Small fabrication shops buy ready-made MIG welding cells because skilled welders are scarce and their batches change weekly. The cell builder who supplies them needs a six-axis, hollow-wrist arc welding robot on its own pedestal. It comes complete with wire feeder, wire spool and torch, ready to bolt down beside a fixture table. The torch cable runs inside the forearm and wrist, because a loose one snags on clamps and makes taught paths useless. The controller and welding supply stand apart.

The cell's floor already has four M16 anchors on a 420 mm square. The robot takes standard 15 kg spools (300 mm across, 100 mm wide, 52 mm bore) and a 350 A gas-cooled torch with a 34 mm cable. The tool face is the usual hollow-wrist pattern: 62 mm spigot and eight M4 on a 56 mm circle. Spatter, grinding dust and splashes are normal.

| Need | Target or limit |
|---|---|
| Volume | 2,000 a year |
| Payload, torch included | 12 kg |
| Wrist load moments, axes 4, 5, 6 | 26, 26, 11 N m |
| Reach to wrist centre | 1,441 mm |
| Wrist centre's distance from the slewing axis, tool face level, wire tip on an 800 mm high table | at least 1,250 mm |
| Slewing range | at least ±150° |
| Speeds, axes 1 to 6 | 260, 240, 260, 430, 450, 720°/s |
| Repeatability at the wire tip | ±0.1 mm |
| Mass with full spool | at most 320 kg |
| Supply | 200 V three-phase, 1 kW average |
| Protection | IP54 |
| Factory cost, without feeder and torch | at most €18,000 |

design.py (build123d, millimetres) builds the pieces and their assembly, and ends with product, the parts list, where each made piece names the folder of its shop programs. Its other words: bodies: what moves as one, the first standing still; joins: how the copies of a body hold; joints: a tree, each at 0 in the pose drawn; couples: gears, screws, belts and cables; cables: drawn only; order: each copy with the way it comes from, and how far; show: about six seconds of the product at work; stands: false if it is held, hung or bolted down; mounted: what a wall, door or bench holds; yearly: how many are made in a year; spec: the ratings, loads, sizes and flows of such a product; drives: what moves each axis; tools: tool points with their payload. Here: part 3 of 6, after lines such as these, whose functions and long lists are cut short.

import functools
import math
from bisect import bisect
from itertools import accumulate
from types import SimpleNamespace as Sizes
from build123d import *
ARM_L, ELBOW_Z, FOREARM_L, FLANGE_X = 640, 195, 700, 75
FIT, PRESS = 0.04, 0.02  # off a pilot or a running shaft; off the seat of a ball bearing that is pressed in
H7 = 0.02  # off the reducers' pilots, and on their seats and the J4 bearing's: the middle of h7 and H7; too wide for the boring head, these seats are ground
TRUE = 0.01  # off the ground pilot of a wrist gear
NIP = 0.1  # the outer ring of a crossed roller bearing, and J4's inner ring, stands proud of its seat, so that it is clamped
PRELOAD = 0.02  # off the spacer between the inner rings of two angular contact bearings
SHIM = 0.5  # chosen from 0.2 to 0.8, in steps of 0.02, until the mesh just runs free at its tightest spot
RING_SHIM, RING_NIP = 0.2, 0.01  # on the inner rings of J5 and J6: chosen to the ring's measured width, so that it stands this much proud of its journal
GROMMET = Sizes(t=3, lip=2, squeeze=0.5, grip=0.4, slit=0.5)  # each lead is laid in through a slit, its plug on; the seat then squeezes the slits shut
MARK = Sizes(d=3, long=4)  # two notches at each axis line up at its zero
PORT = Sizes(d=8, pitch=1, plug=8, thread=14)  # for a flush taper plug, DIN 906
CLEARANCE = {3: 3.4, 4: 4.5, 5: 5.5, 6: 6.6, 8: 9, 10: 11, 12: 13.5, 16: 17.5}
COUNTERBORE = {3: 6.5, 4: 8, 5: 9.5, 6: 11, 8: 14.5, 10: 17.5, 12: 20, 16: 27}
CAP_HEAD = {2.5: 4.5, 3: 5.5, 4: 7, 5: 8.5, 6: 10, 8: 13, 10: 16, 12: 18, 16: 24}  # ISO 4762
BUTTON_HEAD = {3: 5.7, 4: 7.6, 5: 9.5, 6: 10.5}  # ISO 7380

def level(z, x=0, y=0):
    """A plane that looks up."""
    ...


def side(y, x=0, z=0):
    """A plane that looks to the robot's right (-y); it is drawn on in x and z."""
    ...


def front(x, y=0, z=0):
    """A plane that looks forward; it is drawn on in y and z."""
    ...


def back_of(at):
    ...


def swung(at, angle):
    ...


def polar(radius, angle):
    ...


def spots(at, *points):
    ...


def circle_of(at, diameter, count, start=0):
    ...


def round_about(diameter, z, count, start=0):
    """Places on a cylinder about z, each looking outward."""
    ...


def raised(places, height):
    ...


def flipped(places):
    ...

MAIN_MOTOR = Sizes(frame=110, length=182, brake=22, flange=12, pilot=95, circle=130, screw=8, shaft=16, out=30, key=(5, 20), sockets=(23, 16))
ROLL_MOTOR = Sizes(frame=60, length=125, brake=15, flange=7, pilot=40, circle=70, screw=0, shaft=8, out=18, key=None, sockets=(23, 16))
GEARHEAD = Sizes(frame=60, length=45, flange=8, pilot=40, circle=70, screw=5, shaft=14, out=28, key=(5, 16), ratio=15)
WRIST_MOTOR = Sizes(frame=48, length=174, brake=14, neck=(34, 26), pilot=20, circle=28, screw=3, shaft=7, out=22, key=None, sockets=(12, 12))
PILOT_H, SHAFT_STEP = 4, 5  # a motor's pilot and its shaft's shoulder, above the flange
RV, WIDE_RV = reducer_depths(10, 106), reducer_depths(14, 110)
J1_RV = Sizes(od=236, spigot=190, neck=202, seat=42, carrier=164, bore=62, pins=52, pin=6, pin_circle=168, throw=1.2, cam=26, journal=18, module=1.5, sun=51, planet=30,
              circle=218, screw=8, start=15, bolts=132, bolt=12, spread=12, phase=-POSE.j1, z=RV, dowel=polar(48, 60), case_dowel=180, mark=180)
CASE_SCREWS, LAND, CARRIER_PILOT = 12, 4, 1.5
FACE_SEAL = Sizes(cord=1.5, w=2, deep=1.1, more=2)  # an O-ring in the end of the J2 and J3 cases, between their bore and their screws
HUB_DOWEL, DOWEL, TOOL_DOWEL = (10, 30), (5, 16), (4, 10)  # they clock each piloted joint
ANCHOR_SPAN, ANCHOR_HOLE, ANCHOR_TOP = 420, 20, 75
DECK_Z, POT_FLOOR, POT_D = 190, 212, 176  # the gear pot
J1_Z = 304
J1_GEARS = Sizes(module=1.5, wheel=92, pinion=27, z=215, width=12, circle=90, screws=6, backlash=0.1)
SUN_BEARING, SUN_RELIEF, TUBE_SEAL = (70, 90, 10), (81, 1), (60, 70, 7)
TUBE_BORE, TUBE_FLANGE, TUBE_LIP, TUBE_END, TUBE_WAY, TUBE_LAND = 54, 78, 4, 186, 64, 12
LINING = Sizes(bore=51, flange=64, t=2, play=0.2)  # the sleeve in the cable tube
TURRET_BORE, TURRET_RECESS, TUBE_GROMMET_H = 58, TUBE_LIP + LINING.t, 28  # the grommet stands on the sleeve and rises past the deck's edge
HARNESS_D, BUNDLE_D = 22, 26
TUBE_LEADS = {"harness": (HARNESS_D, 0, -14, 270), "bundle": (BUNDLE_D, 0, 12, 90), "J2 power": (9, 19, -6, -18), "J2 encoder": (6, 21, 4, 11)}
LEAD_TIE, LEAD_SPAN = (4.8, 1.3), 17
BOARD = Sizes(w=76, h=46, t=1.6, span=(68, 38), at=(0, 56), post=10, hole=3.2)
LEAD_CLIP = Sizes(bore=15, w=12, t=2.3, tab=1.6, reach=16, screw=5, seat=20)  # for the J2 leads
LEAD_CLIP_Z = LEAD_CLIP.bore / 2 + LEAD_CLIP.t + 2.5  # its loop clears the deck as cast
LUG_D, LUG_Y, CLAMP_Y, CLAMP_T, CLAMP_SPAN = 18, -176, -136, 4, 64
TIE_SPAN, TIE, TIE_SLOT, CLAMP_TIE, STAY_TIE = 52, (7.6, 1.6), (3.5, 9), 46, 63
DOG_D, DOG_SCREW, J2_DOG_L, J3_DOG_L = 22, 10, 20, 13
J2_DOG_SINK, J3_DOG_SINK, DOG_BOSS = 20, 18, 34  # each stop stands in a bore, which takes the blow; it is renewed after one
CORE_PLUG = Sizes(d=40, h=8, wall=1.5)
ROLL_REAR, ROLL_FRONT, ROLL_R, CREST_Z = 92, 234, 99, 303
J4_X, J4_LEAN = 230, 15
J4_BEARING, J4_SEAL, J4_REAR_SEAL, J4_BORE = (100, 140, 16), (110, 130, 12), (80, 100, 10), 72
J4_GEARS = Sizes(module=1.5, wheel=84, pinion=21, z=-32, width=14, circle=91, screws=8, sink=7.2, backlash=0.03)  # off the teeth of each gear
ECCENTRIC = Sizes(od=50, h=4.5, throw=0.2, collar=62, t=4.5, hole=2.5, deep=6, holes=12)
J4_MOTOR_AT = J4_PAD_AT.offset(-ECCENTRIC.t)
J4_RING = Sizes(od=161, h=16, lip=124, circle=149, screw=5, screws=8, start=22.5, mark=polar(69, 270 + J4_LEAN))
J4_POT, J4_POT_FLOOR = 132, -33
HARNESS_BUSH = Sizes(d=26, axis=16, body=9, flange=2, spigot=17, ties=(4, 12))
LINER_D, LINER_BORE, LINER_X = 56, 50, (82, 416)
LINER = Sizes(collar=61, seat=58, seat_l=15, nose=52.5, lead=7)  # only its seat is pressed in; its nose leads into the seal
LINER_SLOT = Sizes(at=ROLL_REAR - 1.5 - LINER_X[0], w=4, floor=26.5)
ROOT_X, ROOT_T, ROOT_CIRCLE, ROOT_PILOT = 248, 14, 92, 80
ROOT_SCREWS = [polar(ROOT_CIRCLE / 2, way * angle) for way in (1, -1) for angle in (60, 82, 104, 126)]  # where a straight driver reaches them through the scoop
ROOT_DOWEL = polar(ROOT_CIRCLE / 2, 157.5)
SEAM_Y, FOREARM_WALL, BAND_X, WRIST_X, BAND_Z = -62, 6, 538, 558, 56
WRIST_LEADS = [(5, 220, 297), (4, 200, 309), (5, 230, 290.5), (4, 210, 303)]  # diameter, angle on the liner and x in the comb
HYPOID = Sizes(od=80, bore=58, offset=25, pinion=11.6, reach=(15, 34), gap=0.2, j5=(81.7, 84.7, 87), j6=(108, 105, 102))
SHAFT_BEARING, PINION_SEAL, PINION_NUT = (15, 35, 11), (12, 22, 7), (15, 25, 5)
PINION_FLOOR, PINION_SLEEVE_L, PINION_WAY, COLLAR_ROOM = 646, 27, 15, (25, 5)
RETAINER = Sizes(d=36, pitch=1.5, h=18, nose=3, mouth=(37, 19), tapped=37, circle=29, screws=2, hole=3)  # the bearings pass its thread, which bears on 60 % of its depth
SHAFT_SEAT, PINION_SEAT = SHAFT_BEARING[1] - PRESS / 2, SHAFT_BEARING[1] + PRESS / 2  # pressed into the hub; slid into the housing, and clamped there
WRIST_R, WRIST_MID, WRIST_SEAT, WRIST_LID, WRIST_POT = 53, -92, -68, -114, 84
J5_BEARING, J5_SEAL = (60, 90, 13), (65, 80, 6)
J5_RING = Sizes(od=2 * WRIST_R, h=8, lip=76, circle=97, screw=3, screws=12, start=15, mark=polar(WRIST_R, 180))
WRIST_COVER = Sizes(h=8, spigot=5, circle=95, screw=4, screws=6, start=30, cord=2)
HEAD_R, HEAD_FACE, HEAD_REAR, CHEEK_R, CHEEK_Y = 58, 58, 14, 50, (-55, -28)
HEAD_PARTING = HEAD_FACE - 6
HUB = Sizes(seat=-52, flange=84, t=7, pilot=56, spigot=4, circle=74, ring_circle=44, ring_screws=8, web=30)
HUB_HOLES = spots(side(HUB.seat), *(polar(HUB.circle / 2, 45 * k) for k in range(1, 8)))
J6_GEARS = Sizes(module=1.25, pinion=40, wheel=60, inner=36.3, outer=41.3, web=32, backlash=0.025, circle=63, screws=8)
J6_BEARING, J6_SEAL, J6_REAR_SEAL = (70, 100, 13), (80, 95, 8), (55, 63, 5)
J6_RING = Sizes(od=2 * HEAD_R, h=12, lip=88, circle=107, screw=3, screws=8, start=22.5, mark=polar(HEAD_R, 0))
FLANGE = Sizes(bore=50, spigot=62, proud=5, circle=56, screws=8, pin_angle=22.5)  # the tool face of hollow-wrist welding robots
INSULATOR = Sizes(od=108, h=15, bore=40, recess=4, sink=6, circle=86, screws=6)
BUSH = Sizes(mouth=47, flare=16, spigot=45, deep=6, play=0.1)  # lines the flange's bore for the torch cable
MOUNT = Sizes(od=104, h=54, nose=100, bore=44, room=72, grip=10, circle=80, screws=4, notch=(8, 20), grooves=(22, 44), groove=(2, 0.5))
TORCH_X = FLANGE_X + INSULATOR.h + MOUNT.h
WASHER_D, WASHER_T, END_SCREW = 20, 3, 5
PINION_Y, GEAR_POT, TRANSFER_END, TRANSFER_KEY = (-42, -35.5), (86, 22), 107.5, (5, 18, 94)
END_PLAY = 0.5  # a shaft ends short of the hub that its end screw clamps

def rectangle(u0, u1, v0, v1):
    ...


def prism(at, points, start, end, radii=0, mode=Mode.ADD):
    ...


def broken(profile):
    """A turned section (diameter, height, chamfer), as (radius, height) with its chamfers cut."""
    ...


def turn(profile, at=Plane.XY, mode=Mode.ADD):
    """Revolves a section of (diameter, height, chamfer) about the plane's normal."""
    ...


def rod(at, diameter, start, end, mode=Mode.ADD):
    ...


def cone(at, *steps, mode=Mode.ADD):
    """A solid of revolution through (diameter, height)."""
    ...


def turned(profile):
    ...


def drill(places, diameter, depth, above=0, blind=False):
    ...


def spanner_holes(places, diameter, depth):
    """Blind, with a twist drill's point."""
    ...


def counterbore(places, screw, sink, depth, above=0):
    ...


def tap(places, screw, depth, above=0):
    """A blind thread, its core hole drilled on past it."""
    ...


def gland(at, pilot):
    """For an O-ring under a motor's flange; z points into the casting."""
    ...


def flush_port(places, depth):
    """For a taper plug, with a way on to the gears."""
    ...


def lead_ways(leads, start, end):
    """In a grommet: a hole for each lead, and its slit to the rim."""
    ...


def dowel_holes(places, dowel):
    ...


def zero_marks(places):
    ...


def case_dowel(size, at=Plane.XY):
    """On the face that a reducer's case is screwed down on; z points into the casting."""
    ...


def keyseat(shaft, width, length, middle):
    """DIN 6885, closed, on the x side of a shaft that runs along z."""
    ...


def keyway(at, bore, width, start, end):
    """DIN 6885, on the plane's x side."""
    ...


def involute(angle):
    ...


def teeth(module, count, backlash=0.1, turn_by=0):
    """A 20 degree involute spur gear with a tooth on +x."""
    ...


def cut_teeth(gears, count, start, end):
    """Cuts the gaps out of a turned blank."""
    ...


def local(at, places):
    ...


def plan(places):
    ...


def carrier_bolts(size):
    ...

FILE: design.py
@functools.cache
def head_shapes():
    parting, (outer, inner) = HEAD_PARTING, CHEEK_Y
    with BuildPart() as cheek:
        with BuildSketch(Plane.XZ.offset(-inner - 5)):
            Circle(CHEEK_R)
            Polygon((0, -CHEEK_R), (parting, -CHEEK_R - 1.5), (parting, CHEEK_R + 1.5), (0, CHEEK_R), align=None)
        extrude(amount=inner - outer + 10)
        prism(Plane.XY, [(-CHEEK_R - 1, outer), (parting, outer - 2), (parting, inner + 2), (-CHEEK_R - 1, inner)], -60, 60, mode=Mode.INTERSECT)
    with BuildPart() as head:
        cone(front(0), (76, HEAD_REAR), (94, HEAD_REAR + 6), (2 * HEAD_R - 1, 42), (2 * HEAD_R, parting), (2 * HEAD_R - 0.5, HEAD_FACE + 2))
        add(cheek.part)
        for port in HEAD_PORTS:
            cone(Plane(port), (2 * PORT.d + 1, -PORT.plug), (2 * PORT.d, 0))
    with BuildPart() as room:
        cone(front(0), (FLANGE.bore + 1, HEAD_REAR - 1), (FLANGE.bore + 2, 24), (80, 24), (82, 47), (94, 47), (95, HEAD_FACE + 3))
    return head.part, room.part


def make_wrist_head():
    outside, room = head_shapes()
    with BuildPart() as head:
        add(outside)
        add(room, mode=Mode.SUBTRACT)
        _, od, width = J6_BEARING
        pot, floor = GEAR_POT
        cone(front(0), (J6_REAR_SEAL[0] + 2, HEAD_REAR - 1), (J6_REAR_SEAL[0] + 2, floor - J6_REAR_SEAL[2]), (J6_REAR_SEAL[1], floor - J6_REAR_SEAL[2]), (J6_REAR_SEAL[1], floor, 0.5), (pot, floor),
             (pot, HEAD_FACE - width), (od, HEAD_FACE - width), (od, HEAD_FACE - NIP - 0.5), (od + 1, HEAD_FACE - NIP), (130, HEAD_FACE - NIP), (130, HEAD_FACE + 5), mode=Mode.SUBTRACT)
        tap(circle_of(front(HEAD_FACE), J6_RING.circle, J6_RING.screws, J6_RING.start), J6_RING.screw, 8)
        cone(side(0), (HUB.pilot, -PINION_Y[1] - 2), (HUB.pilot, -HUB.seat, 0.5), (HUB.flange + 2, -HUB.seat), (HUB.flange + 2, 62), mode=Mode.SUBTRACT)
        tap(HUB_HOLES, 4, 10)
        drill(HEAD_PORTS, PORT.d, floor - HEAD_REAR)
        zero_marks(HEAD_MARK)
        prism(front(HEAD_PARTING), rectangle(HEAD_R - 1.5, HEAD_R + 5, -20, 20), -2, 10, mode=Mode.SUBTRACT)  # where the gate was
    return head.part


HEAD_PORTS = circle_of(back_of(front(HEAD_REAR)), 77, 2, 90)  # J6's grease inlet and outlet, each in a boss
HEAD_MARK = spots(side(CHEEK_Y[0]), polar(CHEEK_R, 180))


# ---------------------------------------------------------------- Turned pieces: each lies along its own z
def head_sink(screw):
    return screw + 0.2


def face_holes(z, size, start=None):
    return circle_of(level(z), size.circle, size.screws, size.start if start is None else start)


def tip_diameter(module, count):
    return module * (count + 2)


def ring(bore, od, start, end, edge=0.5):
    return [(bore, start, edge), (od, start, edge), (od, end, edge), (bore, end, edge)]


CENTRE_GEAR_BORE, CENTRE_GEAR_SINK = 76, 5.5
CENTRE_GEAR = ring(CENTRE_GEAR_BORE, tip_diameter(J1_GEARS.module, J1_GEARS.wheel), 0, J1_GEARS.width)
CENTRE_GEAR_HOLES = face_holes(J1_GEARS.width, J1_GEARS, 30)


def make_centre_gear():
    with BuildPart() as gear:
        turn(CENTRE_GEAR)
        counterbore(CENTRE_GEAR_HOLES, 5, CENTRE_GEAR_SINK, J1_GEARS.width)
        cut_teeth(J1_GEARS, J1_GEARS.wheel, 0, J1_GEARS.width)
    return gear.part


def pinion_sizes(gears, drive, top, hub):
    """A keyed pinion that stands on its shaft's shoulder, with a recess for the end washer."""
    seat, foot, tip = drive.out - SHAFT_STEP + END_PLAY, top - gears.width - 1, tip_diameter(gears.module, gears.pinion)
    profile = [(drive.shaft, 0, 0.5), (hub, 0, 0.5), (hub, foot), (tip, foot, 0.5), (tip, top, 0.5), (WASHER_D + 1, top), (WASHER_D + 1, seat), (drive.shaft, seat)]
    return Sizes(module=gears.module, backlash=gears.backlash, teeth=gears.pinion, bore=drive.shaft, key=drive.key[0], seat=seat, foot=foot, top=top, profile=profile)


J1_PINION = pinion_sizes(J1_GEARS, MAIN_MOTOR, J1_GEARS.z + J1_GEARS.width - DECK_Z - SHAFT_STEP, 32)
J4_PINION = pinion_sizes(J4_GEARS, GEARHEAD, J4_GEARS.z + J4_GEARS.width - (J4_MOTOR_AT.origin.X - J4_X) - SHAFT_STEP, 26)


def keyed_pinion(size):
    with BuildPart() as pinion:
        turn(size.profile)
        keyway(Plane.XY, size.bore, size.key, 0, size.seat)
        cut_teeth(size, size.teeth, size.foot, size.top)
    return pinion.part


def make_j1_pinion():
    return keyed_pinion(J1_PINION)


def make_j4_pinion():
    return keyed_pinion(J4_PINION)


END_WASHER = [(CLEARANCE[END_SCREW], 0), (WASHER_D, 0), (WASHER_D, WASHER_T, 0.5), (CLEARANCE[END_SCREW], WASHER_T)]


def make_end_washer():
    return turned(END_WASHER)


TUBE_L = J1_Z - TUBE_END
TUBE_SEAT = J1_RV.bore + FIT  # pressed into the reducer's carrier, which drives it and keeps the grease in
CABLE_TUBE = [(TUBE_BORE, -TUBE_L, 1), (TUBE_SEAL[0], -TUBE_L, 1), (TUBE_SEAL[0], -TUBE_LAND - 1), (TUBE_SEAT, -TUBE_LAND), (TUBE_SEAT, 0), (TUBE_FLANGE - 0.2, 0), (TUBE_FLANGE - 0.2, TUBE_LIP - 0.1, 0.5),
              (TUBE_BORE, TUBE_LIP - 0.1, 1)]


def make_cable_tube():
    return turned(CABLE_TUBE)


TUBE_TOP, LINING_D = TUBE_LIP - 0.1, TUBE_BORE - LINING.play
TUBE_SLEEVE = [(LINING.bore, -TUBE_L - 2, 0.8), (LINING_D, -TUBE_L - 2, 0.3), (LINING_D, TUBE_TOP), (LINING.flange, TUBE_TOP), (LINING.flange, TUBE_TOP + LINING.t), (LINING.bore, TUBE_TOP + LINING.t, 0.5)]


def make_tube_sleeve():  # the cables slide on it, not on the steel; the turret holds its flange down
    return turned(TUBE_SLEEVE)


def make_tube_grommet():  # it turns with the turret and shuts the tube; the cables are greased and twist in it
    outer, h = TURRET_BORE + 2 * GROMMET.squeeze, TUBE_GROMMET_H
    with BuildPart() as grommet:
        turn([(0, 0), (outer, 0, 0.5), (outer - 0.5, h, 0.5), (LINING.bore + 4, h), (LINING.bore + 1.5, h - 6), (LINING.bore + 1, GROMMET.t), (0, GROMMET.t)])
        lead_ways(TUBE_LEADS.values(), 0, h)
    return grommet.part


J2_STOP_GRIP, J3_STOP_GRIP = J2_DOG_SINK + 9, J3_DOG_SINK + 2


def stop_sleeve(diameter, length, grip):
    bore, sink = CLEARANCE[DOG_SCREW], COUNTERBORE[DOG_SCREW]
    return [(bore, 0), (diameter, 0, 0.5), (diameter, length, 0.5), (sink, length), (sink, grip), (bore, grip)]


J2_STOP_SLEEVE, J3_STOP_SLEEVE = stop_sleeve(DOG_D - FIT, J2_DOG_SINK + J2_DOG_L, J2_STOP_GRIP), stop_sleeve(DOG_D - FIT, J3_DOG_SINK + J3_DOG_L, J3_STOP_GRIP)


def make_j2_stop():
    return turned(J2_STOP_SLEEVE)


def make_j3_stop():
    return turned(J3_STOP_SLEEVE)


ECCENTRIC_BLANK = [(GEARHEAD.pilot - 2, -ECCENTRIC.t), (ECCENTRIC.collar, -ECCENTRIC.t, 0.3), (ECCENTRIC.collar, 0, 0.3), (ECCENTRIC.od - PRESS, 0), (ECCENTRIC.od - PRESS, ECCENTRIC.h - 0.3, 0.5),
                   (GEARHEAD.pilot - 2, ECCENTRIC.h - 0.3)]
ECCENTRIC_BORE = level(-ECCENTRIC.t, 0, ECCENTRIC.throw)
ECCENTRIC_HOLES = round_about(ECCENTRIC.collar, -ECCENTRIC.t / 2, ECCENTRIC.holes)


def make_j4_eccentric():  # drawn in the middle of its range, which is 0.14 of backlash each way; 10 degrees give 0.025
    with BuildPart() as bush:
        turn(ECCENTRIC_BLANK)
        rod(ECCENTRIC_BORE, GEARHEAD.pilot, 0, ECCENTRIC.t + ECCENTRIC.h, Mode.SUBTRACT)
        gland(ECCENTRIC_BORE, GEARHEAD.pilot)
        spanner_holes(ECCENTRIC_HOLES, ECCENTRIC.hole, ECCENTRIC.deep)
    return bush.part


# The J4 shaft and its gear have their origin on the bearing's front face.
ROOT_Z, J4_SPIGOT = ROOT_X - J4_X, 3
J4_SHAFT = [(J4_BORE, J4_SPIGOT + 0.5 - J4_BEARING[2]), (ROOT_PILOT, J4_SPIGOT + 0.5 - J4_BEARING[2]), (ROOT_PILOT, NIP - J4_BEARING[2], 0.5), (J4_BEARING[0], NIP - J4_BEARING[2], 0.5), (J4_BEARING[0], 0),
            (J4_SEAL[0], 0), (J4_SEAL[0], ROOT_Z, 1), (ROOT_PILOT - FIT, ROOT_Z), (ROOT_PILOT - FIT, ROOT_Z + J4_SPIGOT, 0.5), (J4_BORE, ROOT_Z + J4_SPIGOT, 1)]
J4_SHAFT_HOLES = spots(level(ROOT_Z), *ROOT_SCREWS), flipped(face_holes(NIP - J4_BEARING[2], J4_GEARS, 0)), spots(level(ROOT_Z), ROOT_DOWEL)


def make_j4_shaft():
    with BuildPart() as shaft:
        turn(J4_SHAFT)
        tap(J4_SHAFT_HOLES[0], 6, 13)
        tap(J4_SHAFT_HOLES[1], 5, 9)
        dowel_holes(J4_SHAFT_HOLES[2], DOWEL)
    return shaft.part


J4_TEETH, J4_HUB_END = (J4_GEARS.z, J4_GEARS.z + J4_GEARS.width), J4_POT_FLOOR - J4_REAR_SEAL[2]
J4_GEAR = [(J4_BORE, J4_HUB_END, 1), (J4_REAR_SEAL[0], J4_HUB_END, 1), (J4_REAR_SEAL[0], J4_TEETH[0]), *((tip_diameter(J4_GEARS.module, J4_GEARS.wheel), z, 0.5) for z in J4_TEETH),
           (J4_SEAL[0], J4_TEETH[1]), (J4_SEAL[0], -J4_BEARING[2]), (ROOT_PILOT - TRUE, -J4_BEARING[2]), (ROOT_PILOT - TRUE, J4_SPIGOT - J4_BEARING[2], 0.5), (J4_BORE, J4_SPIGOT - J4_BEARING[2])]
J4_GEAR_HOLES = flipped(face_holes(J4_TEETH[0], J4_GEARS, 0))


def make_j4_gear():
    with BuildPart() as gear:
        turn(J4_GEAR)
        counterbore(J4_GEAR_HOLES, 5, J4_GEARS.sink, -J4_TEETH[0] - J4_BEARING[2])
        cut_teeth(J4_GEARS, J4_GEARS.wheel, *J4_TEETH)
    return gear.part


def bearing_ring_profile(size, seal):
    """Clamps a bearing's outer ring, and holds the lip seal."""
    floor = size.h - seal[2]
    return [(size.lip, 0), (size.od, 0, 0.5), (size.od, size.h, 0.5), (seal[1], size.h, 0.5), (seal[1], floor), (size.lip, floor)]


def bearing_ring(size, seal):
    with BuildPart() as piece:
        turn(bearing_ring_profile(size, seal))
        counterbore(face_holes(size.h, size), size.screw, head_sink(size.screw), size.h)
        zero_marks(spots(level(size.h), size.mark))
    return piece.part


def make_j4_ring():
    return bearing_ring(J4_RING, J4_SEAL)


def make_j5_ring():
    return bearing_ring(J5_RING, J5_SEAL)


def make_j6_ring():
    return bearing_ring(J6_RING, J6_SEAL)


LINER_L, LINER_SHOULDER = LINER_X[1] - LINER_X[0], ROLL_REAR - LINER_X[0]
LINER_PROFILE = [(LINER_BORE, 0, 1), (LINER.collar, 0, 0.5), (LINER.collar, LINER_SHOULDER), (LINER.seat, LINER_SHOULDER), (LINER.seat, LINER_SHOULDER + LINER.seat_l),
                 (LINER_D, LINER_SHOULDER + LINER.seat_l + 3), (LINER_D, LINER_L - LINER.lead), (LINER.nose, LINER_L), (LINER_BORE, LINER_L, 0.4)]


def make_liner():
    with BuildPart() as liner:
        turn(LINER_PROFILE)
        prism(level(LINER_SLOT.at), rectangle(-LINER_D / 2, LINER_D / 2, LINER_SLOT.floor, LINER_D), -LINER_SLOT.w / 2, LINER_SLOT.w / 2, mode=Mode.SUBTRACT)
    return liner.part


# The J5 hub, the transfer shaft and the hypoid rings have their origin at the wrist's centre; z points to the robot's right.
HUB_Z = Sizes(start=-HUB.seat - HUB.spigot, seat=-HUB.seat, flange=HUB.t - HUB.seat, bearing=-WRIST_SEAT, end=HYPOID.j5[0] - SHIM - RING_NIP)
TRANSFER_BEARINGS = (HUB_Z.start, HUB_Z.bearing)
J5_HUB = [(SHAFT_SEAT, HUB_Z.start, 0.3), (HUB.pilot - FIT, HUB_Z.start, 0.5), (HUB.pilot - FIT, HUB_Z.seat), (HUB.flange, HUB_Z.seat, 0.5), (HUB.flange, HUB_Z.flange, 0.5),
          (J5_SEAL[0], HUB_Z.flange), (J5_SEAL[0], HUB_Z.bearing, 0.5), (J5_BEARING[0], HUB_Z.bearing), (J5_BEARING[0], HUB_Z.end, 0.5), (SHAFT_SEAT, HUB_Z.end, 0.3),
          (SHAFT_SEAT, HUB_Z.bearing), (HUB.web, HUB_Z.bearing), (HUB.web, HUB_Z.start + SHAFT_BEARING[2]), (SHAFT_SEAT, HUB_Z.start + SHAFT_BEARING[2])]
HUB_FLANGE_HOLES = spots(level(HUB_Z.flange), *local(side(0), HUB_HOLES))
HUB_END_HOLES = circle_of(level(HUB_Z.end), HUB.ring_circle, HUB.ring_screws)


def make_j5_hub():
    with BuildPart() as hub:
        turn(J5_HUB)
        counterbore(HUB_FLANGE_HOLES, 4, head_sink(4), HUB.t)
        tap(HUB_END_HOLES, 4, 8)
    return hub.part


JOURNAL, SHAFT_SHOULDER, TRANSFER_TEETH = SHAFT_BEARING[0] + PRESS / 2, 20, (-PINION_Y[1], -PINION_Y[0])
TRANSFER_SHAFT = [(0, TRANSFER_TEETH[0]), *((tip_diameter(J6_GEARS.module, J6_GEARS.pinion), z, 0.3) for z in TRANSFER_TEETH), (SHAFT_SHOULDER, TRANSFER_TEETH[1]), (SHAFT_SHOULDER, HUB_Z.start),
                  (JOURNAL, HUB_Z.start), (JOURNAL, TRANSFER_END, 0.5), (0, TRANSFER_END)]


def make_transfer_shaft():
    with BuildPart() as shaft:
        turn(TRANSFER_SHAFT)
        tap([Pos(0, 0, TRANSFER_END)], END_SCREW, 10)
        keyseat(SHAFT_BEARING[0], *TRANSFER_KEY)
        cut_teeth(J6_GEARS, J6_GEARS.pinion, *TRANSFER_TEETH)
    return shaft.part


TRANSFER_SPACER = ring(SHAFT_BEARING[0] + 0.1, SHAFT_SHOULDER, TRANSFER_BEARINGS[0] + SHAFT_BEARING[2], TRANSFER_BEARINGS[1] - PRELOAD, 0.3)


def make_transfer_spacer():  # between the inner rings, it sets the preload that the end screw gives them
    return turned(TRANSFER_SPACER)


# Along each pinion, from its motor's flange: retainer, rear bearing, sleeve, front bearing and shim. The nut sets the preload, and is locked with adhesive.
FRONT_BEARING_Z = PINION_FLOOR - BAND_X - SHIM - SHAFT_BEARING[2]
REAR_BEARING_Z = FRONT_BEARING_Z - PINION_SLEEVE_L - SHAFT_BEARING[2]
PINION_SLEEVE = ring(HUB.web, SHAFT_BEARING[1] - 0.1, 0, PINION_SLEEVE_L, 0.3)
PINION_RETAINER = [(PINION_SEAL[1], 0, 0.5), (RETAINER.d, 0, 0.7), (RETAINER.d, RETAINER.h - RETAINER.nose - 0.75), (RETAINER.d - 1.5, RETAINER.h - RETAINER.nose), (RETAINER.d - 1.5, RETAINER.h, 0.3),
                   (HUB.web, RETAINER.h, 0.3), (HUB.web, PINION_SEAL[2] + 3), (PINION_SEAL[1] - 4, PINION_SEAL[2] + 3), (PINION_SEAL[1] - 4, PINION_SEAL[2]), (PINION_SEAL[1], PINION_SEAL[2])]
RETAINER_HOLES = flipped(face_holes(0, RETAINER, 0))  # for a pin spanner


def make_pinion_sleeve():  # between the outer rings
    return turned(PINION_SLEEVE)


def make_pinion_retainer():  # clamps the outer rings, and holds the seal that keeps the grease from the motor
    with BuildPart() as retainer:
        turn(PINION_RETAINER)
        drill(RETAINER_HOLES, RETAINER.hole, 5, blind=True)
    return retainer.part


COVER_GROOVE = Sizes(d=WRIST_POT - 1.5 * WRIST_COVER.cord, start=-3.8, end=-1.2)
WRIST_COVER_PROFILE = [(0, 4), (WRIST_POT - 8, 4), (WRIST_POT - 8, -WRIST_COVER.spigot), (WRIST_POT - FIT, -WRIST_COVER.spigot, 0.5), (WRIST_POT - FIT, COVER_GROOVE.start), (COVER_GROOVE.d, COVER_GROOVE.start),
                       (COVER_GROOVE.d, COVER_GROOVE.end), (WRIST_POT - FIT, COVER_GROOVE.end), (WRIST_POT - FIT, 0), (2 * WRIST_R, 0), (2 * WRIST_R, WRIST_COVER.h, 0.5), (0, WRIST_COVER.h)]


def make_wrist_cover():
    with BuildPart() as cover:
        turn(WRIST_COVER_PROFILE)
        counterbore(face_holes(WRIST_COVER.h, WRIST_COVER), WRIST_COVER.screw, head_sink(WRIST_COVER.screw), WRIST_COVER.h)
    return cover.part


# The flange, its gear and the torch's holder have their origin at the wrist's centre; z runs along the tool.
J6_SEAT = HEAD_FACE - J6_BEARING[2]
FACE_BACK, J6_SHOULDER = J6_SEAT - RING_SHIM - SHIM, J6_SEAT - RING_SHIM + RING_NIP
TOOL_FLANGE = [(FLANGE.bore, HEAD_REAR + 1, 1), (J6_REAR_SEAL[0] - TRUE, HEAD_REAR + 1, 0.5), (J6_REAR_SEAL[0] - TRUE, J6_SHOULDER), (J6_BEARING[0], J6_SHOULDER, 0.5), (J6_BEARING[0], HEAD_FACE),
               (J6_SEAL[0], HEAD_FACE), (J6_SEAL[0], FLANGE_X - FLANGE.proud, 0.5), (FLANGE.spigot - FIT, FLANGE_X - FLANGE.proud), (FLANGE.spigot - FIT, FLANGE_X, 0.3), (FLANGE.bore, FLANGE_X, 0.3)]
FLANGE_HOLES, FLANGE_PIN = face_holes(FLANGE_X, FLANGE, 0), spots(level(FLANGE_X), polar(FLANGE.circle / 2, FLANGE.pin_angle))
FLANGE_GEAR_HOLES = flipped(face_holes(J6_SHOULDER, J6_GEARS, 0))


def make_tool_flange():
    with BuildPart() as flange:
        turn(TOOL_FLANGE)
        tap(FLANGE_HOLES, 4, 8)
        dowel_holes(FLANGE_PIN, TOOL_DOWEL)
        tap(FLANGE_GEAR_HOLES, 3, 8)
    return flange.part


FACE_PITCH = J6_GEARS.module * J6_GEARS.pinion / 2
FACE_TIP, FACE_FLANK, FACE_ROOT = (FACE_PITCH + k * J6_GEARS.module for k in (-1, 0.8, 1.25))
FACE_FLOOR = 1.04  # the width of a gap's floor
FACE_GEAR = [(J6_REAR_SEAL[0], J6_GEARS.web, 0.5), (2 * J6_GEARS.inner, J6_GEARS.web), (2 * J6_GEARS.inner, FACE_TIP), (2 * J6_GEARS.outer, FACE_TIP), (2 * J6_GEARS.outer, FACE_BACK, 0.5), (J6_REAR_SEAL[0], FACE_BACK, 0.5)]
FACE_GEAR_HOLES = flipped(face_holes(J6_GEARS.web, J6_GEARS, 0))


def face_gap(radius, z):
    """Half the width of the face gear's gap: all that the pinion's tooth sweeps at this radius and height as the two roll together."""
    pressure, reach = math.radians(20), math.sqrt(FACE_ROOT ** 2 - z ** 2)

    def swept(y):
        half_tooth = math.pi / 2 / J6_GEARS.pinion + involute(pressure) - involute(math.acos(FACE_PITCH * math.cos(pressure) / math.hypot(y, z)))
        return math.asin(y / radius) - (math.atan2(y, z) - half_tooth) * J6_GEARS.pinion / J6_GEARS.wheel
    return radius * math.tan(max(swept(reach * k / 100) for k in range(-100, 101))) + J6_GEARS.backlash / 2


def face_gap_section(radius):
    heights = [FACE_TIP - 0.1 + (FACE_FLANK - FACE_TIP + 0.1) * k / 3 for k in range(4)]
    left, right = ([(way * face_gap(radius, z), z) for z in heights] for way in (-1, 1))
    with BuildSketch() as gap:
        with BuildLine():
            Spline(*left)
            Polyline(left[-1], (-FACE_FLOOR / 2, FACE_ROOT), (FACE_FLOOR / 2, FACE_ROOT), right[-1])
            Spline(*right[::-1])
            Line(right[0], left[0])
        make_face()
    return Plane.YZ.offset(radius) * gap.face()


def make_face_gear():
    with BuildPart() as gap:
        loft([face_gap_section(r) for r in (J6_GEARS.inner - 0.2, (J6_GEARS.inner + J6_GEARS.outer) / 2, J6_GEARS.outer + 0.2)])
    with BuildPart() as gear:
        turn(FACE_GEAR)
        drill(FACE_GEAR_HOLES, CLEARANCE[3], FACE_BACK - J6_GEARS.web)
        with PolarLocations(0, J6_GEARS.wheel):
            add(gap.part, mode=Mode.SUBTRACT)
    return gear.part


J5_SHOULDER_D, J6_SHOULDER_D = 67, 77  # on the inner rings


def gear_shim_flat(pilot, od, screw, holes):
    """It sets a mesh, and lies under the gear's whole back, round every screw."""
    with BuildSketch() as shim:
        Circle(od / 2)
        Circle(pilot / 2 + 0.2, mode=Mode.SUBTRACT)
        with Locations(*plan(holes)):
            Circle(CLEARANCE[screw] / 2, mode=Mode.SUBTRACT)
    return shim.sketch


J5_GEAR_SHIM, FACE_GEAR_SHIM = (SHAFT_BEARING[1], J5_SHOULDER_D, 4, HUB_END_HOLES), (J6_REAR_SEAL[0], J6_SHOULDER_D, 3, FACE_GEAR_HOLES)


def make_j5_gear_shim():
    with BuildPart() as shim:
        extrude(gear_shim_flat(*J5_GEAR_SHIM), SHIM)
    return shim.part


def make_face_gear_shim():
    with BuildPart() as shim:
        extrude(gear_shim_flat(*FACE_GEAR_SHIM), SHIM)
    return shim.part


MOUNT_Z = FLANGE_X + INSULATOR.h
BUSH_END = FLANGE_X + BUSH.deep
INSULATOR_PROFILE = [(INSULATOR.bore, BUSH_END), (BUSH.spigot, BUSH_END), (BUSH.spigot, FLANGE_X, 0.3), (FLANGE.spigot, FLANGE_X),
                     (FLANGE.spigot, FLANGE_X - INSULATOR.recess, 0.5), (INSULATOR.od, FLANGE_X - INSULATOR.recess, 1), (INSULATOR.od, MOUNT_Z, 0.5),
                     (MOUNT.room - FIT, MOUNT_Z), (MOUNT.room - FIT, MOUNT_Z + 2, 0.5), (INSULATOR.bore, MOUNT_Z + 2, 0.5)]
INSULATOR_HOLES = face_holes(MOUNT_Z + 2, FLANGE, 0), face_holes(MOUNT_Z, INSULATOR, 0)
INSULATOR_MARK = flipped(spots(level(FLANGE_X - INSULATOR.recess), polar(INSULATOR.od / 2, 0)))
MOUNT_PIN, TORCH_PIN = spots(level(MOUNT_Z), polar(INSULATOR.circle / 2, 30)), spots(level(TORCH_X), polar(MOUNT.circle / 2, 90))


def make_insulator():
    with BuildPart() as disc:
        turn(INSULATOR_PROFILE)
        counterbore(INSULATOR_HOLES[0], 4, INSULATOR.sink + 2, INSULATOR.h + 2)
        tap(INSULATOR_HOLES[1], 5, 12)
        dowel_holes(flipped(FLANGE_PIN) + MOUNT_PIN, TOOL_DOWEL)
        zero_marks(INSULATOR_MARK)
    return disc.part


FLANGE_BUSH = [(BUSH.mouth, HEAD_REAR - 1, 0.5), (FLANGE.bore - 0.3, HEAD_REAR - 1, 0.5), (FLANGE.bore - 0.3, FLANGE_X), (BUSH.spigot - BUSH.play, FLANGE_X), (BUSH.spigot - BUSH.play, BUSH_END - 0.2, 0.3),
               (INSULATOR.bore, BUSH_END - 0.2), (INSULATOR.bore, HEAD_REAR + BUSH.flare)]


def make_flange_bush():  # bonded into the insulator with epoxy
    return turned(FLANGE_BUSH)


MOUNT_PROFILE = [(MOUNT.room, MOUNT_Z, 0.5), (MOUNT.od, MOUNT_Z, 0.5), (MOUNT.od, MOUNT_Z + 28), (MOUNT.nose, MOUNT_Z + 30), (MOUNT.nose, TORCH_X, 1), (MOUNT.bore, TORCH_X, 0.5),
                 (MOUNT.bore, TORCH_X - 14), (MOUNT.room, TORCH_X - 14)]
MOUNT_HOLES = face_holes(TORCH_X, INSULATOR, 0), face_holes(TORCH_X, MOUNT, 45)
MOUNT_NOTCHES = flipped(circle_of(level(MOUNT_Z), MOUNT.od + 2, INSULATOR.screws, 30))
MOUNT_PIN_HOLES = round_about(MOUNT.nose, TORCH_X - 4.5, 3, 90), 3, 4  # for a hook spanner: places, diameter and depth
MOUNT_GROOVES = [(d - 2 * MOUNT.groove[1], MOUNT_Z + z, MOUNT_Z + z + MOUNT.groove[0]) for d, z in zip((MOUNT.od, MOUNT.nose), MOUNT.grooves)]


def make_torch_mount():
    with BuildPart() as mount:
        turn(MOUNT_PROFILE)
        counterbore(MOUNT_HOLES[0], 5, MOUNT.h - MOUNT.grip, MOUNT.h)
        tap(MOUNT_HOLES[1], 5, 11)
        drill(MOUNT_NOTCHES, *MOUNT.notch)
        spanner_holes(*MOUNT_PIN_HOLES)
        dowel_holes(flipped(MOUNT_PIN) + TORCH_PIN, TOOL_DOWEL)
        for floor, start, end in MOUNT_GROOVES:
            turn([(floor, start), (MOUNT.od + 2, start), (MOUNT.od + 2, end), (floor, end)], mode=Mode.SUBTRACT)
    return mount.part


# ---------------------------------------------------------------- Standard parts
SOCKET_AF = {2.5: 2, 3: 2.5, 4: 3, 5: 4, 6: 5, 8: 6, 10: 8, 12: 10, 16: 14}


def hexagon(across_flats):
    return [polar(across_flats / math.sqrt(3), 30 + 60 * k) for k in range(6)]


def shank(d, length):
    return [(0, -length), (d, -length, 0.1 * d), (d, 0)]


@functools.cache
def make_cap_screw(d, length):  # ISO 4762
    with BuildPart() as screw:
        turn([*shank(d, length), (CAP_HEAD[d], 0), (CAP_HEAD[d], d, 0.1 * d), (0, d)])
        prism(Plane.XY, hexagon(SOCKET_AF[d]), 0.45 * d, d, mode=Mode.SUBTRACT)
    return screw.part

@functools.cache
def make_button_screw(d, length):  # ISO 7380
    height, rim = 0.55 * d, BUTTON_HEAD[d] / 2
    with BuildPart() as screw:
        with BuildSketch(Plane.XZ):
            with BuildLine():
                Polyline((0.42 * d, height), (0, height), *broken([*shank(d, length), (2 * rim, 0), (2 * rim, 0.08 * d)]))
                RadiusArc((rim, 0.08 * d), (0.42 * d, height), -1.05 * d)
            make_face()
        revolve(axis=Axis.Z)
        prism(Plane.XY, hexagon(0.6 * d), 0.2 * d, height, mode=Mode.SUBTRACT)
    return screw.part


def make_nut(d, across_flats, height):
    with BuildPart() as nut:
        prism(Plane.XY, hexagon(across_flats), 0, height)
        turn([(d, 0), (1.16 * across_flats, 0, 0.08 * across_flats), (1.16 * across_flats, height, 0.08 * across_flats), (d, height)], mode=Mode.INTERSECT)
    return nut.part


ANCHOR_WASHER, ANCHOR_NUT = (17, 30, 3), (16, 24, 14.8)  # ISO 7089 and ISO 4032, M16


def make_anchor():  # what lies in the floor is left off
    return turned([(0, 0), (16, 0), (16, ANCHOR_TOP, 1.5), (0, ANCHOR_TOP)])


def make_washer(bore, od, thickness):
    return turned([(bore, 0), (od, 0), (od, thickness), (bore, thickness)])


def make_key(width, length):  # DIN 6885 A
    with BuildPart() as key:
        with BuildSketch():
            SlotOverall(length, width)
        extrude(amount=width)
    return key.part


def make_dowel(d, length):  # ISO 2338
    return turned([(0, 0), (d, 0, 0.3), (d, length, 0.3), (0, length)])


def make_hardened_dowel(d, length):  # ISO 8734, m6
    return make_dowel(d + 0.012, length)


def make_port_plug():  # DIN 906; its taper is left off
    with BuildPart() as plug:
        turn([*shank(PORT.d, PORT.plug), (0, 0)])
        prism(Plane.XY, hexagon(4), -4, 0, mode=Mode.SUBTRACT)
    return plug.part


def make_sealing_plug():
    """A ball spreads its sleeve in the hole."""
    return turned([(0, -5.5), (5 + PRESS, -5.5, 0.4), (5 + PRESS, 0), (3.6, 0), (3.6, -1.5), (0, -0.4)])


def make_blanking_plug(hole):
    """Of rubber, and larger than its hole."""
    return turned([(0, 0), (hole - 4, 0), (hole - 4, -8), (hole + 0.4, -8, 0.8), (hole + 0.4, 0), (hole + 2.5, 0), (hole + 2.5, 2, 0.5), (0, 2)])


def make_lock_nut(d, od, height):  # DIN 981
    with BuildPart() as nut:
        turn([(d, 0), (od - 4, 0), (od, 1.2), (od, height), (d, height)])
        for place in circle_of(Plane.XY, od, 4):
            prism(Plane(place), rectangle(-2, 2, -2, 2), 0, height, mode=Mode.SUBTRACT)
    return nut.part


def make_grease_plug():  # DIN 908, M10 x 1
    with BuildPart() as plug:
        turn([*shank(10, 8), (14, 0), (14, 3, 0.4), (0, 3)])
        prism(Plane.XY, hexagon(5), -2, 3, mode=Mode.SUBTRACT)
    return plug.part


def make_eye_bolt():  # DIN 580, M10
    with BuildPart() as bolt:
        turn([*shank(10, 17), (25, 0), (25, 3.6), (6, 8), (0, 8)])
        with Locations(Location((0, 0, 22.6), (90, 0, 0))):
            Torus(17.5, 5)
    return bolt.part


def make_core_plug():  # DIN 443; as sold it is 0.25 larger than its seat, and it is drawn nearly as it sits
    d, h, wall = CORE_PLUG.d + 2 * FIT, CORE_PLUG.h, CORE_PLUG.wall
    return turned([(0, -h), (d, -h, 1), (d, 0), (d - 2 * wall, 0), (d - 2 * wall, wall - h), (0, wall - h)])


def make_standoff():  # M3, 10 + 6
    with BuildPart() as post:
        prism(Plane.XY, hexagon(5.5), 0, BOARD.post)
        rod(Plane.XY, 3, -6, 0)
        drill([Pos(0, 0, BOARD.post)], 3, 6)
    return post.part


def make_o_ring(bore, cord):
    with BuildPart() as seal:
        Torus((bore + cord) / 2, cord / 2)
    return seal.part


def make_lip_seal(bore, od, width):
    """Its closed side, toward the air, lies on z = 0."""
    across = [(0.3, 0), (0.9, 0), (1, 0.1), (1, 1), (0.74, 1), (0.74, 0.28), (0.42, 0.28), (0.42, 0.95), (0.25, 0.95), (0, 0.76), (0, 0.66), (0.25, 0.28)]
    return turned([(bore + (od - bore) * u, width * v) for u, v in across])


def ball_track(seam, width):
    return [(seam, 0.35 * width), (seam + 0.3 * width, 0.5 * width), (seam, 0.65 * width)]


def make_outer_ring(bore, od, width):
    """Of a ball bearing."""
    seam = bore + 0.33 * (od - bore)
    return turned([(seam, 0), (od, 0, 0.3), (od, width, 0.3), (seam, width), *ball_track(seam, width)[::-1]])


def make_inner_ring(bore, od, width):
    seam = bore + 0.317 * (od - bore)
    return turned([(bore, 0), (seam, 0), *ball_track(seam, width), (seam, width), (bore, width)])


def roller_track(bore, od, width):
    return bore + 0.473 * (od - bore), 0.115 * (od - bore), width / 2


def make_roller_outer_ring(bore, od, width):
    """Of a crossed roller bearing; the V is the rollers' track."""
    pitch, v, middle = roller_track(bore, od, width)
    return turned([(pitch + 0.5, 0), (od, 0, 0.5), (od, width, 0.5), (pitch + 0.5, width), (pitch + 0.5, middle + v), (pitch + 0.5 + 2 * v, middle), (pitch + 0.5, middle - v)])


def make_roller_inner_ring(bore, od, width):
    """The row of rollers is one ridge on this ring."""
    pitch, v, middle = roller_track(bore, od, width)
    return turned([(bore, 0, 0.5), (pitch - 0.5, 0), (pitch - 0.5, middle - v), (pitch, middle - v), (pitch + 2 * v, middle), (pitch, middle + v), (pitch - 0.5, middle + v), (pitch - 0.5, width), (bore, width, 0.5)])


def make_cable_tie(size=TIE, span=TIE_SPAN, d=BUNDLE_D, t=CLAMP_T):
    """Round a bracket, which lies on z = 0, and the cables below it."""
    (width, band), half, corner = size, span / 2, d / 2 - 1
    with BuildPart() as tie:
        prism(Plane.XZ, rectangle(-half - band / 2, half + band / 2, -d - band, t + band), -width / 2, width / 2, (corner + band, corner + band, band, band))
        prism(Plane.XZ, rectangle(-half + band / 2, half - band / 2, -d, t), -width, width, (corner, corner, 0, 0), Mode.SUBTRACT)
        prism(Plane.XZ, rectangle(half, half + width - 0.6, -width - 3.4, -2), -0.8 * width, 0.8 * width, 1)
    return tie.part


def make_harness_tie():
    """Drawn tight round the bush, it squeezes that on the harness."""
    (width, band), bore = LEAD_TIE, HARNESS_BUSH.d - GROMMET.squeeze
    with BuildPart() as tie:
        turn([(bore, -width / 2), (bore + 2 * band, -width / 2), (bore + 2 * band, width / 2), (bore, width / 2)])
        prism(Plane.XY, rectangle(bore / 2 + 0.5, bore / 2 + 5, -2.5, 2.5), -3.5, 3.5, 0.5)
    return tie.part


def make_lead_clip():
    """Its tab lies on z = 0, round the screw, and its loop stands toward +x."""
    size = LEAD_CLIP
    loop = side(0, size.reach, LEAD_CLIP_Z)
    with BuildPart() as clip:
        prism(Plane.XY, rectangle(-size.w / 2, size.w / 2 + 0.5, -size.w / 2, size.w / 2), 0, size.tab, (size.w / 2 - 0.5, 0, 0, size.w / 2 - 0.5))
        prism(Plane.XZ, [(size.w / 2 - 0.5, 0), (size.reach - 3, LEAD_CLIP_Z - 2), (size.reach - 3, LEAD_CLIP_Z), (size.w / 2 - 0.5, size.tab)], -size.w / 2, size.w / 2)
        rod(loop, size.bore + 2 * size.t, -size.w / 2, size.w / 2)
        rod(loop, size.bore, -size.w, size.w, Mode.SUBTRACT)
        rod(Plane.XY, size.screw + 0.3, 0, size.tab, Mode.SUBTRACT)
    return clip.part


def make_liner_tie():
    """Round the liner and the four leads that lie on it."""
    band, half, radius, angles = 1.3, 2.4, LINER_D / 2, [angle for _, angle, _ in WRIST_LEADS]
    with BuildPart() as tie:
        for more, mode in ((band, Mode.ADD), (0, Mode.SUBTRACT)):
            r, over_leads, first, last = radius + more, radius + more + 5, min(angles) - 4, max(angles) + 4
            with BuildSketch():
                with BuildLine():
                    ThreePointArc(polar(r, last + 30), polar(r, 30), polar(r, first - 30))
                    Line(polar(r, first - 30), polar(over_leads, first))
                    ThreePointArc(polar(over_leads, first), polar(over_leads, (first + last) / 2), polar(over_leads, last))
                    Line(polar(over_leads, last), polar(r, last + 30))
                make_face()
            extrude(amount=half, both=True, mode=mode)
        prism(swung(Plane.XY, -70), rectangle(radius + 0.5, radius + 5, -2.5, 2.5), -3.5, 3.5, 0.5)
    return tie.part


# ---------------------------------------------------------------- Servomotors: the flange lies on z = 0 and the shaft points to +z
SOCKET_STUB, PLUG_GRIP, PLUG_L, SHAFT_FLAT = 12, 7, 20, 2.8


def inside_of(motor):
    journal, cap = motor.shaft + 4, round(0.19 * motor.length)
    wall, rear, width = (motor.neck[1] if motor is WRIST_MOTOR else motor.flange) + 2, cap - motor.length, journal / 2
    floor = rear + width + 2
    brake = floor + motor.brake
    return Sizes(journal=journal, bearing=2 * journal + 2, width=width, front=-wall, rear=rear, floor=floor, brake=brake, stator=(brake + 6, -wall - 2), bore=round(0.84 * motor.frame),
                 magnet=round(0.46 * motor.frame), cap=round(0.72 * motor.frame))


def sockets_of(motor):
    """The faces of the power socket and the encoder socket."""
    inside = inside_of(motor)
    if motor is WRIST_MOTOR:
        return [back_of(level(-motor.length - 8, 0, y)) for y in (9, -9)]
    return [front(motor.frame / 2 + SOCKET_STUB, 0, inside.rear + 16), front(inside.cap / 2 + SOCKET_STUB, 0, (inside.rear - motor.length) / 2)]


def socket_on(at, diameter, reach):
    rod(at, diameter, -reach, 0)
    prism(at, rectangle(-0.65 * diameter, 0.65 * diameter, -0.65 * diameter, 0.65 * diameter), -reach, -PLUG_GRIP - 1, 1.5)


def motor_holes(motor, z):
    return circle_of(level(z), motor.circle, 4, 45)


def make_motor_housing(motor):
    inside, half = inside_of(motor), motor.frame / 2
    with BuildPart() as housing:
        if motor is WRIST_MOTOR:
            cone(Plane.XY, (motor.frame, inside.rear), (motor.frame, -motor.neck[1], 1), (motor.neck[0], -motor.neck[1]), (motor.neck[0], 0))
            drill(motor_holes(motor, 0), motor.screw, 8)
        else:
            side_end = (motor.circle / 2 - CAP_HEAD[motor.screw or GEARHEAD.screw] / 2 - 1.5) * math.sqrt(2) - half
            prism(Plane.XY, [(x * a, y * b) for a, b, way in ((1, 1, 1), (-1, 1, -1), (-1, -1, 1), (1, -1, -1)) for x, y in [(half, side_end), (side_end, half)][::way]], inside.rear, 0)
            socket_on(sockets_of(motor)[0], motor.sockets[0], SOCKET_STUB + 3)
            if motor.screw:
                prism(Plane.XY, rectangle(-half, half, -half, half), -motor.flange, 0, 12 * half / 55)
                drill(motor_holes(motor, 0), CLEARANCE[motor.screw], motor.flange)
        cone(Plane.XY, (motor.pilot - FIT, 0), (motor.pilot - FIT, PILOT_H, 0.5))
        cone(Plane.XY, (inside.journal + 1, inside.rear), (inside.journal + 1, inside.floor - inside.width), (inside.bearing, inside.floor - inside.width), (inside.bearing, inside.floor), (inside.bore, inside.floor),
             (inside.bore, inside.front), (inside.bearing, inside.front), (inside.bearing, inside.front + inside.width), (inside.journal + 1, inside.front + inside.width), (inside.journal + 1, PILOT_H), mode=Mode.SUBTRACT)
    return housing.part


def make_motor_stator(motor):
    """The laminated core, with the windings' heads at both ends."""
    inside = inside_of(motor)
    (z0, z1), head, gap = inside.stator, 0.1 * motor.frame, inside.magnet + 1
    return turned([(gap + 3, z0, 1), (inside.bore - 6, z0, 1), (inside.bore - 6, z0 + head), (inside.bore, z0 + head), (inside.bore, z1 - head), (inside.bore - 6, z1 - head), (inside.bore - 6, z1, 1),
                   (gap + 3, z1, 1), (gap + 3, z1 - head), (gap, z1 - head), (gap, z0 + head), (gap + 3, z0 + head)])


def key_middle(drive):
    return (SHAFT_STEP + drive.out) / 2


def shaft_end(drive):
    if drive.key:
        keyseat(drive.shaft, *drive.key, key_middle(drive))
        drill([Pos(0, 0, drive.out)], END_SCREW, 12)


def make_motor_rotor(motor):
    """The shaft with its magnets, brake disc and encoder disc."""
    inside = inside_of(motor)
    journal, collar, head, disc = inside.journal - 0.06, inside.journal + 3, 0.1 * motor.frame, inside.rear - 4
    with BuildPart() as rotor:
        cone(Plane.XY, (inside.cap - 12, disc - 1.5), (inside.cap - 12, disc), (journal, disc), (journal, inside.floor + 0.05), (collar, inside.floor + 0.05), (collar, inside.brake + 0.3), (inside.bore - 8, inside.brake + 0.3),
             (inside.bore - 8, inside.brake + 3), (collar, inside.brake + 3), (collar, inside.stator[0] + head), (inside.magnet, inside.stator[0] + head), (inside.magnet, inside.stator[1] - head),
             (collar, inside.stator[1] - head), (collar, inside.front - 0.05), (journal, inside.front - 0.05), (journal, SHAFT_STEP), (motor.shaft, SHAFT_STEP), (motor.shaft, motor.out, 0.5))
        shaft_end(motor)
        if motor is WRIST_MOTOR:
            prism(Plane.XY, rectangle(SHAFT_FLAT, 5, -5, 5), SHAFT_STEP, motor.out, mode=Mode.SUBTRACT)
    return rotor.part


def make_motor_bearing(motor):
    inside = inside_of(motor)
    return turned(ring(inside.journal, inside.bearing, 0, inside.width, 0.3))


def bearings_of(motor):
    inside = inside_of(motor)
    return [Pos(0, 0, inside.front), Pos(0, 0, inside.floor - inside.width)]


def make_motor_brake(motor):
    inside = inside_of(motor)
    return turned(ring(inside.bearing + 2, inside.bore, inside.floor, inside.brake))


def make_motor_encoder(motor):
    """The sensor board behind the disc."""
    inside = inside_of(motor)
    with BuildPart() as encoder:
        rod(Plane.XY, inside.cap - 5, inside.rear - 10, inside.rear - 8.4)
        prism(Plane.XY, rectangle(0.15 * inside.cap, 0.33 * inside.cap, -4, 4), inside.rear - 8.4, inside.rear - 6)
        prism(Plane.XY, rectangle(-7, 7, -7, 7), inside.rear - 12, inside.rear - 10)
    return encoder.part


def make_motor_cap(motor):
    inside = inside_of(motor)
    with BuildPart() as cap:
        cone(Plane.XY, (inside.cap, -motor.length, 2), (inside.cap, inside.rear))
        if motor is WRIST_MOTOR:
            for at, diameter in zip(sockets_of(motor), motor.sockets):
                rod(at, diameter, -SOCKET_STUB, 0)
        else:
            socket_on(sockets_of(motor)[1], motor.sockets[1], SOCKET_STUB + 3)
        rod(Plane.XY, inside.cap - 5, 2.5 - motor.length, inside.rear, Mode.SUBTRACT)
    return cap.part


def make_motor_plug(thread):
    """Keyed, with a coupling nut; z = 0 is the socket's face."""
    return turned([(0, 0), (thread, 0), (thread, -PLUG_GRIP), (thread + 4, -PLUG_GRIP, 0.5), (thread + 4, 5, 0.5), (thread + 1, 5), (thread + 1, 14), (0.7 * thread + 1, PLUG_L), (0, PLUG_L)])


PLANET = Sizes(z=(-37, -27), d=20.6, orbit=14.5, pin=6)


def make_gearhead_case():
    half = GEARHEAD.frame / 2
    with BuildPart() as case:
        prism(Plane.XY, rectangle(-half, half, -half, half), -GEARHEAD.flange, 0, 4)
        cone(Plane.XY, (GEARHEAD.frame - 2, -GEARHEAD.length), (GEARHEAD.frame - 2, 0), (GEARHEAD.pilot - FIT, 0), (GEARHEAD.pilot - FIT, PILOT_H, 0.5))
        cone(Plane.XY, (ROLL_MOTOR.pilot, -GEARHEAD.length), (ROLL_MOTOR.pilot, -40), (50, -40), (50, -20), (35, -20), (35, -2), (18, -2), (18, PILOT_H), mode=Mode.SUBTRACT)
        drill(motor_holes(GEARHEAD, 0), CLEARANCE[GEARHEAD.screw], GEARHEAD.flange)
    return case.part


def make_gearhead_output():
    """The planet carrier with its pins and the output shaft."""
    with BuildPart() as output:
        cone(Plane.XY, (44, PLANET.z[1] + 0.3), (44, -20.5), (22, -20.5), (22, -20.05), (16.94, -20.05), (16.94, SHAFT_STEP), (GEARHEAD.shaft, SHAFT_STEP), (GEARHEAD.shaft, GEARHEAD.out, 0.5))
        for place in planet_places():
            rod(Plane(place), PLANET.pin, PLANET.z[0], PLANET.z[1] + 1)
        shaft_end(GEARHEAD)
    return output.part


def planet_places():
    return circle_of(Plane.XY, 2 * PLANET.orbit, 3)


def make_gearhead_planet():  # its teeth are left off
    return turned(ring(PLANET.pin, PLANET.d, *PLANET.z, 0.3))


def make_gearhead_bearing():
    return turned(ring(17, 35, -20, -2, 0.3))


# ---------------------------------------------------------------- Cycloidal reducers: z is the depth below the output face
MAIN_BEARING_W, RACE = 10, 12
J1_FLANGE, J1_SINK, SUN_FLANGE = (18, J1_RV.seat), 9, (100, J1_Z - J1_GEARS.z - J1_GEARS.width)
J1_OUTLET = front(J1_RV.od / 2, 0, 34).location  # for grease, in the case's rim


def crank_places(size):
    return spots(Plane.XY, *(polar(size.module * (size.sun + size.planet) / 2, 120 * k) for k in range(3)))


def case_holes(size, z):
    return circle_of(level(z), size.circle, CASE_SCREWS, size.start)


def o_ring_bore(size):
    return size.spigot - 3 if size is J1_RV else size.carrier + RACE + FACE_SEAL.more


def o_ring_depth(size):
    return size.z.o_ring if size is J1_RV else size.z.case[1] - FACE_SEAL.deep / 2


def make_reducer_case(size):
    """With its ring of pins. Its O-ring lies inside the circle of its screws: round J1's spigot, and in the end of the other two."""
    (z0, z1), race, groove, depth = size.z.case, size.carrier + RACE, o_ring_bore(size), size.z.o_ring
    if size is J1_RV:
        pilot = size.spigot - H7
        outside = [(size.neck, z0, 1), (size.neck, J1_FLANGE[0]), (size.od, J1_FLANGE[0], 1), (size.od, J1_FLANGE[1]), (pilot, J1_FLANGE[1]),
                   (pilot, depth - 1.3), (groove, depth - 1.3), (groove, depth + 1.3), (pilot, depth + 1.3), (pilot, z1, 0.5)]
    else:
        inner, outer = (groove + FACE_SEAL.cord + way * FACE_SEAL.w for way in (-1, 1))
        outside = [(size.od - H7, z0, 0.5), (size.od - H7, z1, 0.5), (outer, z1), (outer, z1 - FACE_SEAL.deep), (inner, z1 - FACE_SEAL.deep), (inner, z1)]
    with BuildPart() as case:
        turn([(race, z0), *outside, (race, z1), (race, size.z.pins[1]), (size.pin_circle, size.z.pins[1]), (size.pin_circle, size.z.pins[0]), (race, size.z.pins[0])])
        with BuildSketch(Plane.XY.offset(size.z.pins[0])):
            with PolarLocations(size.pin_circle / 2, size.pins, size.phase):
                Circle(size.pin / 2)
        extrude(amount=size.z.pins[1] - size.z.pins[0])
        if size is J1_RV:
            counterbore(flipped(case_holes(size, J1_FLANGE[0])), size.screw, J1_SINK, J1_FLANGE[1] - J1_FLANGE[0])
            flush_port([J1_OUTLET], 26)
            drill([J1_OUTLET], 2.5, 38)
        else:
            drill(case_holes(size, z1), size.screw, 18)
        dowel_holes(case_dowel(size), DOWEL)
        drill(flipped(spots(level(z0), polar((size.neck if size is J1_RV else size.od) / 2 + 0.5, size.mark))), MARK.d, 12)
    return case.part


def posts(size, more=0):
    """The carrier's three posts, or the discs' windows round them."""
    with BuildSketch() as sketch:
        with PolarLocations(size.bolts / 2 * math.cos(math.radians(size.spread)), 3, 60):
            SlotCenterToCenter(size.bolts * math.sin(math.radians(size.spread)), size.bolt + 5 + 2 * more, rotation=90)
    return sketch.sketch


J1_CARRIER_HOLES = flipped(spots(Plane.XY, *(polar(J1_RV.bolts / 2, 120 * k + angle) for k in range(3) for angle in (24, 48, 72, 96))))


def make_reducer_carrier(size):
    shaft, land, (z0, z1) = size.carrier - 0.1, size.carrier + LAND, size.z.hold
    with BuildPart() as carrier:
        cone(Plane.XY, (land, 0, 0.5), (land, size.z.bearings[0] - 0.05), (shaft, size.z.bearings[0] - 0.05), (shaft, size.z.flange))
        extrude(Plane.XY.offset(size.z.flange) * posts(size), z0 - size.z.flange)
        cone(Plane.XY, (shaft, z0), (shaft, size.z.bearings[1] + MAIN_BEARING_W + 0.05), (land, size.z.bearings[1] + MAIN_BEARING_W + 0.05), (land, z1, 0.5))
        drill(raised(crank_places(size), z1), size.journal + 0.06, z1 - 4)
        dowel_holes(flipped(spots(Plane.XY, size.dowel)), HUB_DOWEL)
        if size is J1_RV:
            cone(Plane.XY, (size.bore, 0), (size.bore, z1 - SUN_BEARING[2]), (SUN_BEARING[1], z1 - SUN_BEARING[2]), (SUN_BEARING[1], z1), mode=Mode.SUBTRACT)
            drill(J1_CARRIER_HOLES, size.bolt, 17)
        else:
            rod(Plane.XY, size.bore, 5, z1, Mode.SUBTRACT)
            drill(raised(carrier_bolts(size), z1), CLEARANCE[size.bolt], z1)
    return carrier.part


def make_reducer_disc(size, way):
    """One lobe fewer than there are pins; the two discs stand half a turn of the cranks apart."""
    def flank(t):
        pitch, lobe = Vector(math.cos(t), math.sin(t)) * (size.pin_circle / 2), Vector(math.cos(size.pins * t), math.sin(size.pins * t)) * (way * size.throw)
        return pitch - lobe - (pitch - lobe * size.pins).normalized() * (size.pin / 2 + 0.15)

    lobes = size.pins - 1
    edges = [Edge.make_spline([flank(2 * math.pi * (k + (way < 0) / 2 + u) / lobes) for u in (0, 0.03, 0.07, 0.13, 0.22, 0.35, 0.5, 0.65, 0.78, 0.87, 0.93, 0.97, 1)]) for k in range(lobes)]
    with BuildPart() as disc:
        extrude(Face(Wire(edges)), size.z.disc, dir=(0, 0, 1))
        extrude(posts(size, size.throw + 0.4), size.z.disc, mode=Mode.SUBTRACT)
        drill(raised(crank_places(size), size.z.disc), size.cam + 0.06, size.z.disc)
        rod(Plane.XY, size.bore + 2 * size.throw, 0, size.z.disc, Mode.SUBTRACT)
    return disc.part


def disc_place(size, way):
    return Pos(way * size.throw, 0, size.z.discs[way < 0])


def make_reducer_crank(size):
    """With its two cams, their needle rollers taken as part of them, and its spur gear."""
    with BuildPart() as crank:
        rod(Plane.XY, size.journal, 4.05, size.z.gears[0])
        for way in (1, -1):
            rod(Plane(disc_place(size, way)), size.cam, 0, size.z.disc)
        extrude(Plane.XY.offset(size.z.gears[0]) * teeth(size.module, size.planet, turn_by=180 / size.planet), size.z.gears[1] - size.z.gears[0])
    return crank.part


def make_reducer_input(size, motor):
    """Keyed to the motor's shaft, and drawn onto it by a screw from the tip."""
    end = size.z.motor - SHAFT_STEP
    with BuildPart() as gear:
        cone(Plane.XY, (26, size.z.gears[1] + 1, 1), (26, end, 0.5))
        extrude(Plane.XY.offset(size.z.tip) * teeth(size.module, size.sun), size.z.gears[1] + 1 - size.z.tip)
        floor = size.z.motor - motor.out - END_PLAY
        cone(Plane.XY, (CLEARANCE[END_SCREW], size.z.tip), (CLEARANCE[END_SCREW], floor), (motor.shaft, floor), (motor.shaft, end), mode=Mode.SUBTRACT)
        keyway(Plane.XY, motor.shaft, motor.key[0], size.z.motor - motor.out, end)
    return gear.part


SUN_HOLES = face_holes(SUN_FLANGE[1], J1_GEARS, 30)


def make_reducer_sun():
    """The J1 reducer's hollow input, with a flange for the centre gear."""
    journal, top, foot = SUN_BEARING[0], RV.hold[1] - SUN_BEARING[2], J1_Z - POT_FLOOR
    with BuildPart() as sun:
        cone(Plane.XY, (journal, top, 0.5), (journal, RV.gears[1] + 1), (SUN_FLANGE[0], RV.gears[1] + 1), SUN_FLANGE, (CENTRE_GEAR_BORE - FIT, SUN_FLANGE[1]), (CENTRE_GEAR_BORE - FIT, foot, 0.5),
             (journal, foot), (journal, foot + SUN_BEARING[2], 0.5))
        rod(Plane.XY, journal + 4, RV.hold[1], RV.gears[0] - 1)
        extrude(Plane.XY.offset(RV.gears[0] - 1) * teeth(J1_RV.module, J1_RV.sun), RV.gears[1] - RV.gears[0] + 2)
        rod(Plane.XY, J1_RV.bore, top, foot + SUN_BEARING[2], Mode.SUBTRACT)
        drill(SUN_HOLES, 5, SUN_FLANGE[1] - RV.gears[1] - 1)
    return sun.part


def make_reducer_bearing(size):
    """An angular contact ball bearing, as one ring."""
    return turned(ring(size.carrier, size.carrier + RACE, 0, MAIN_BEARING_W))
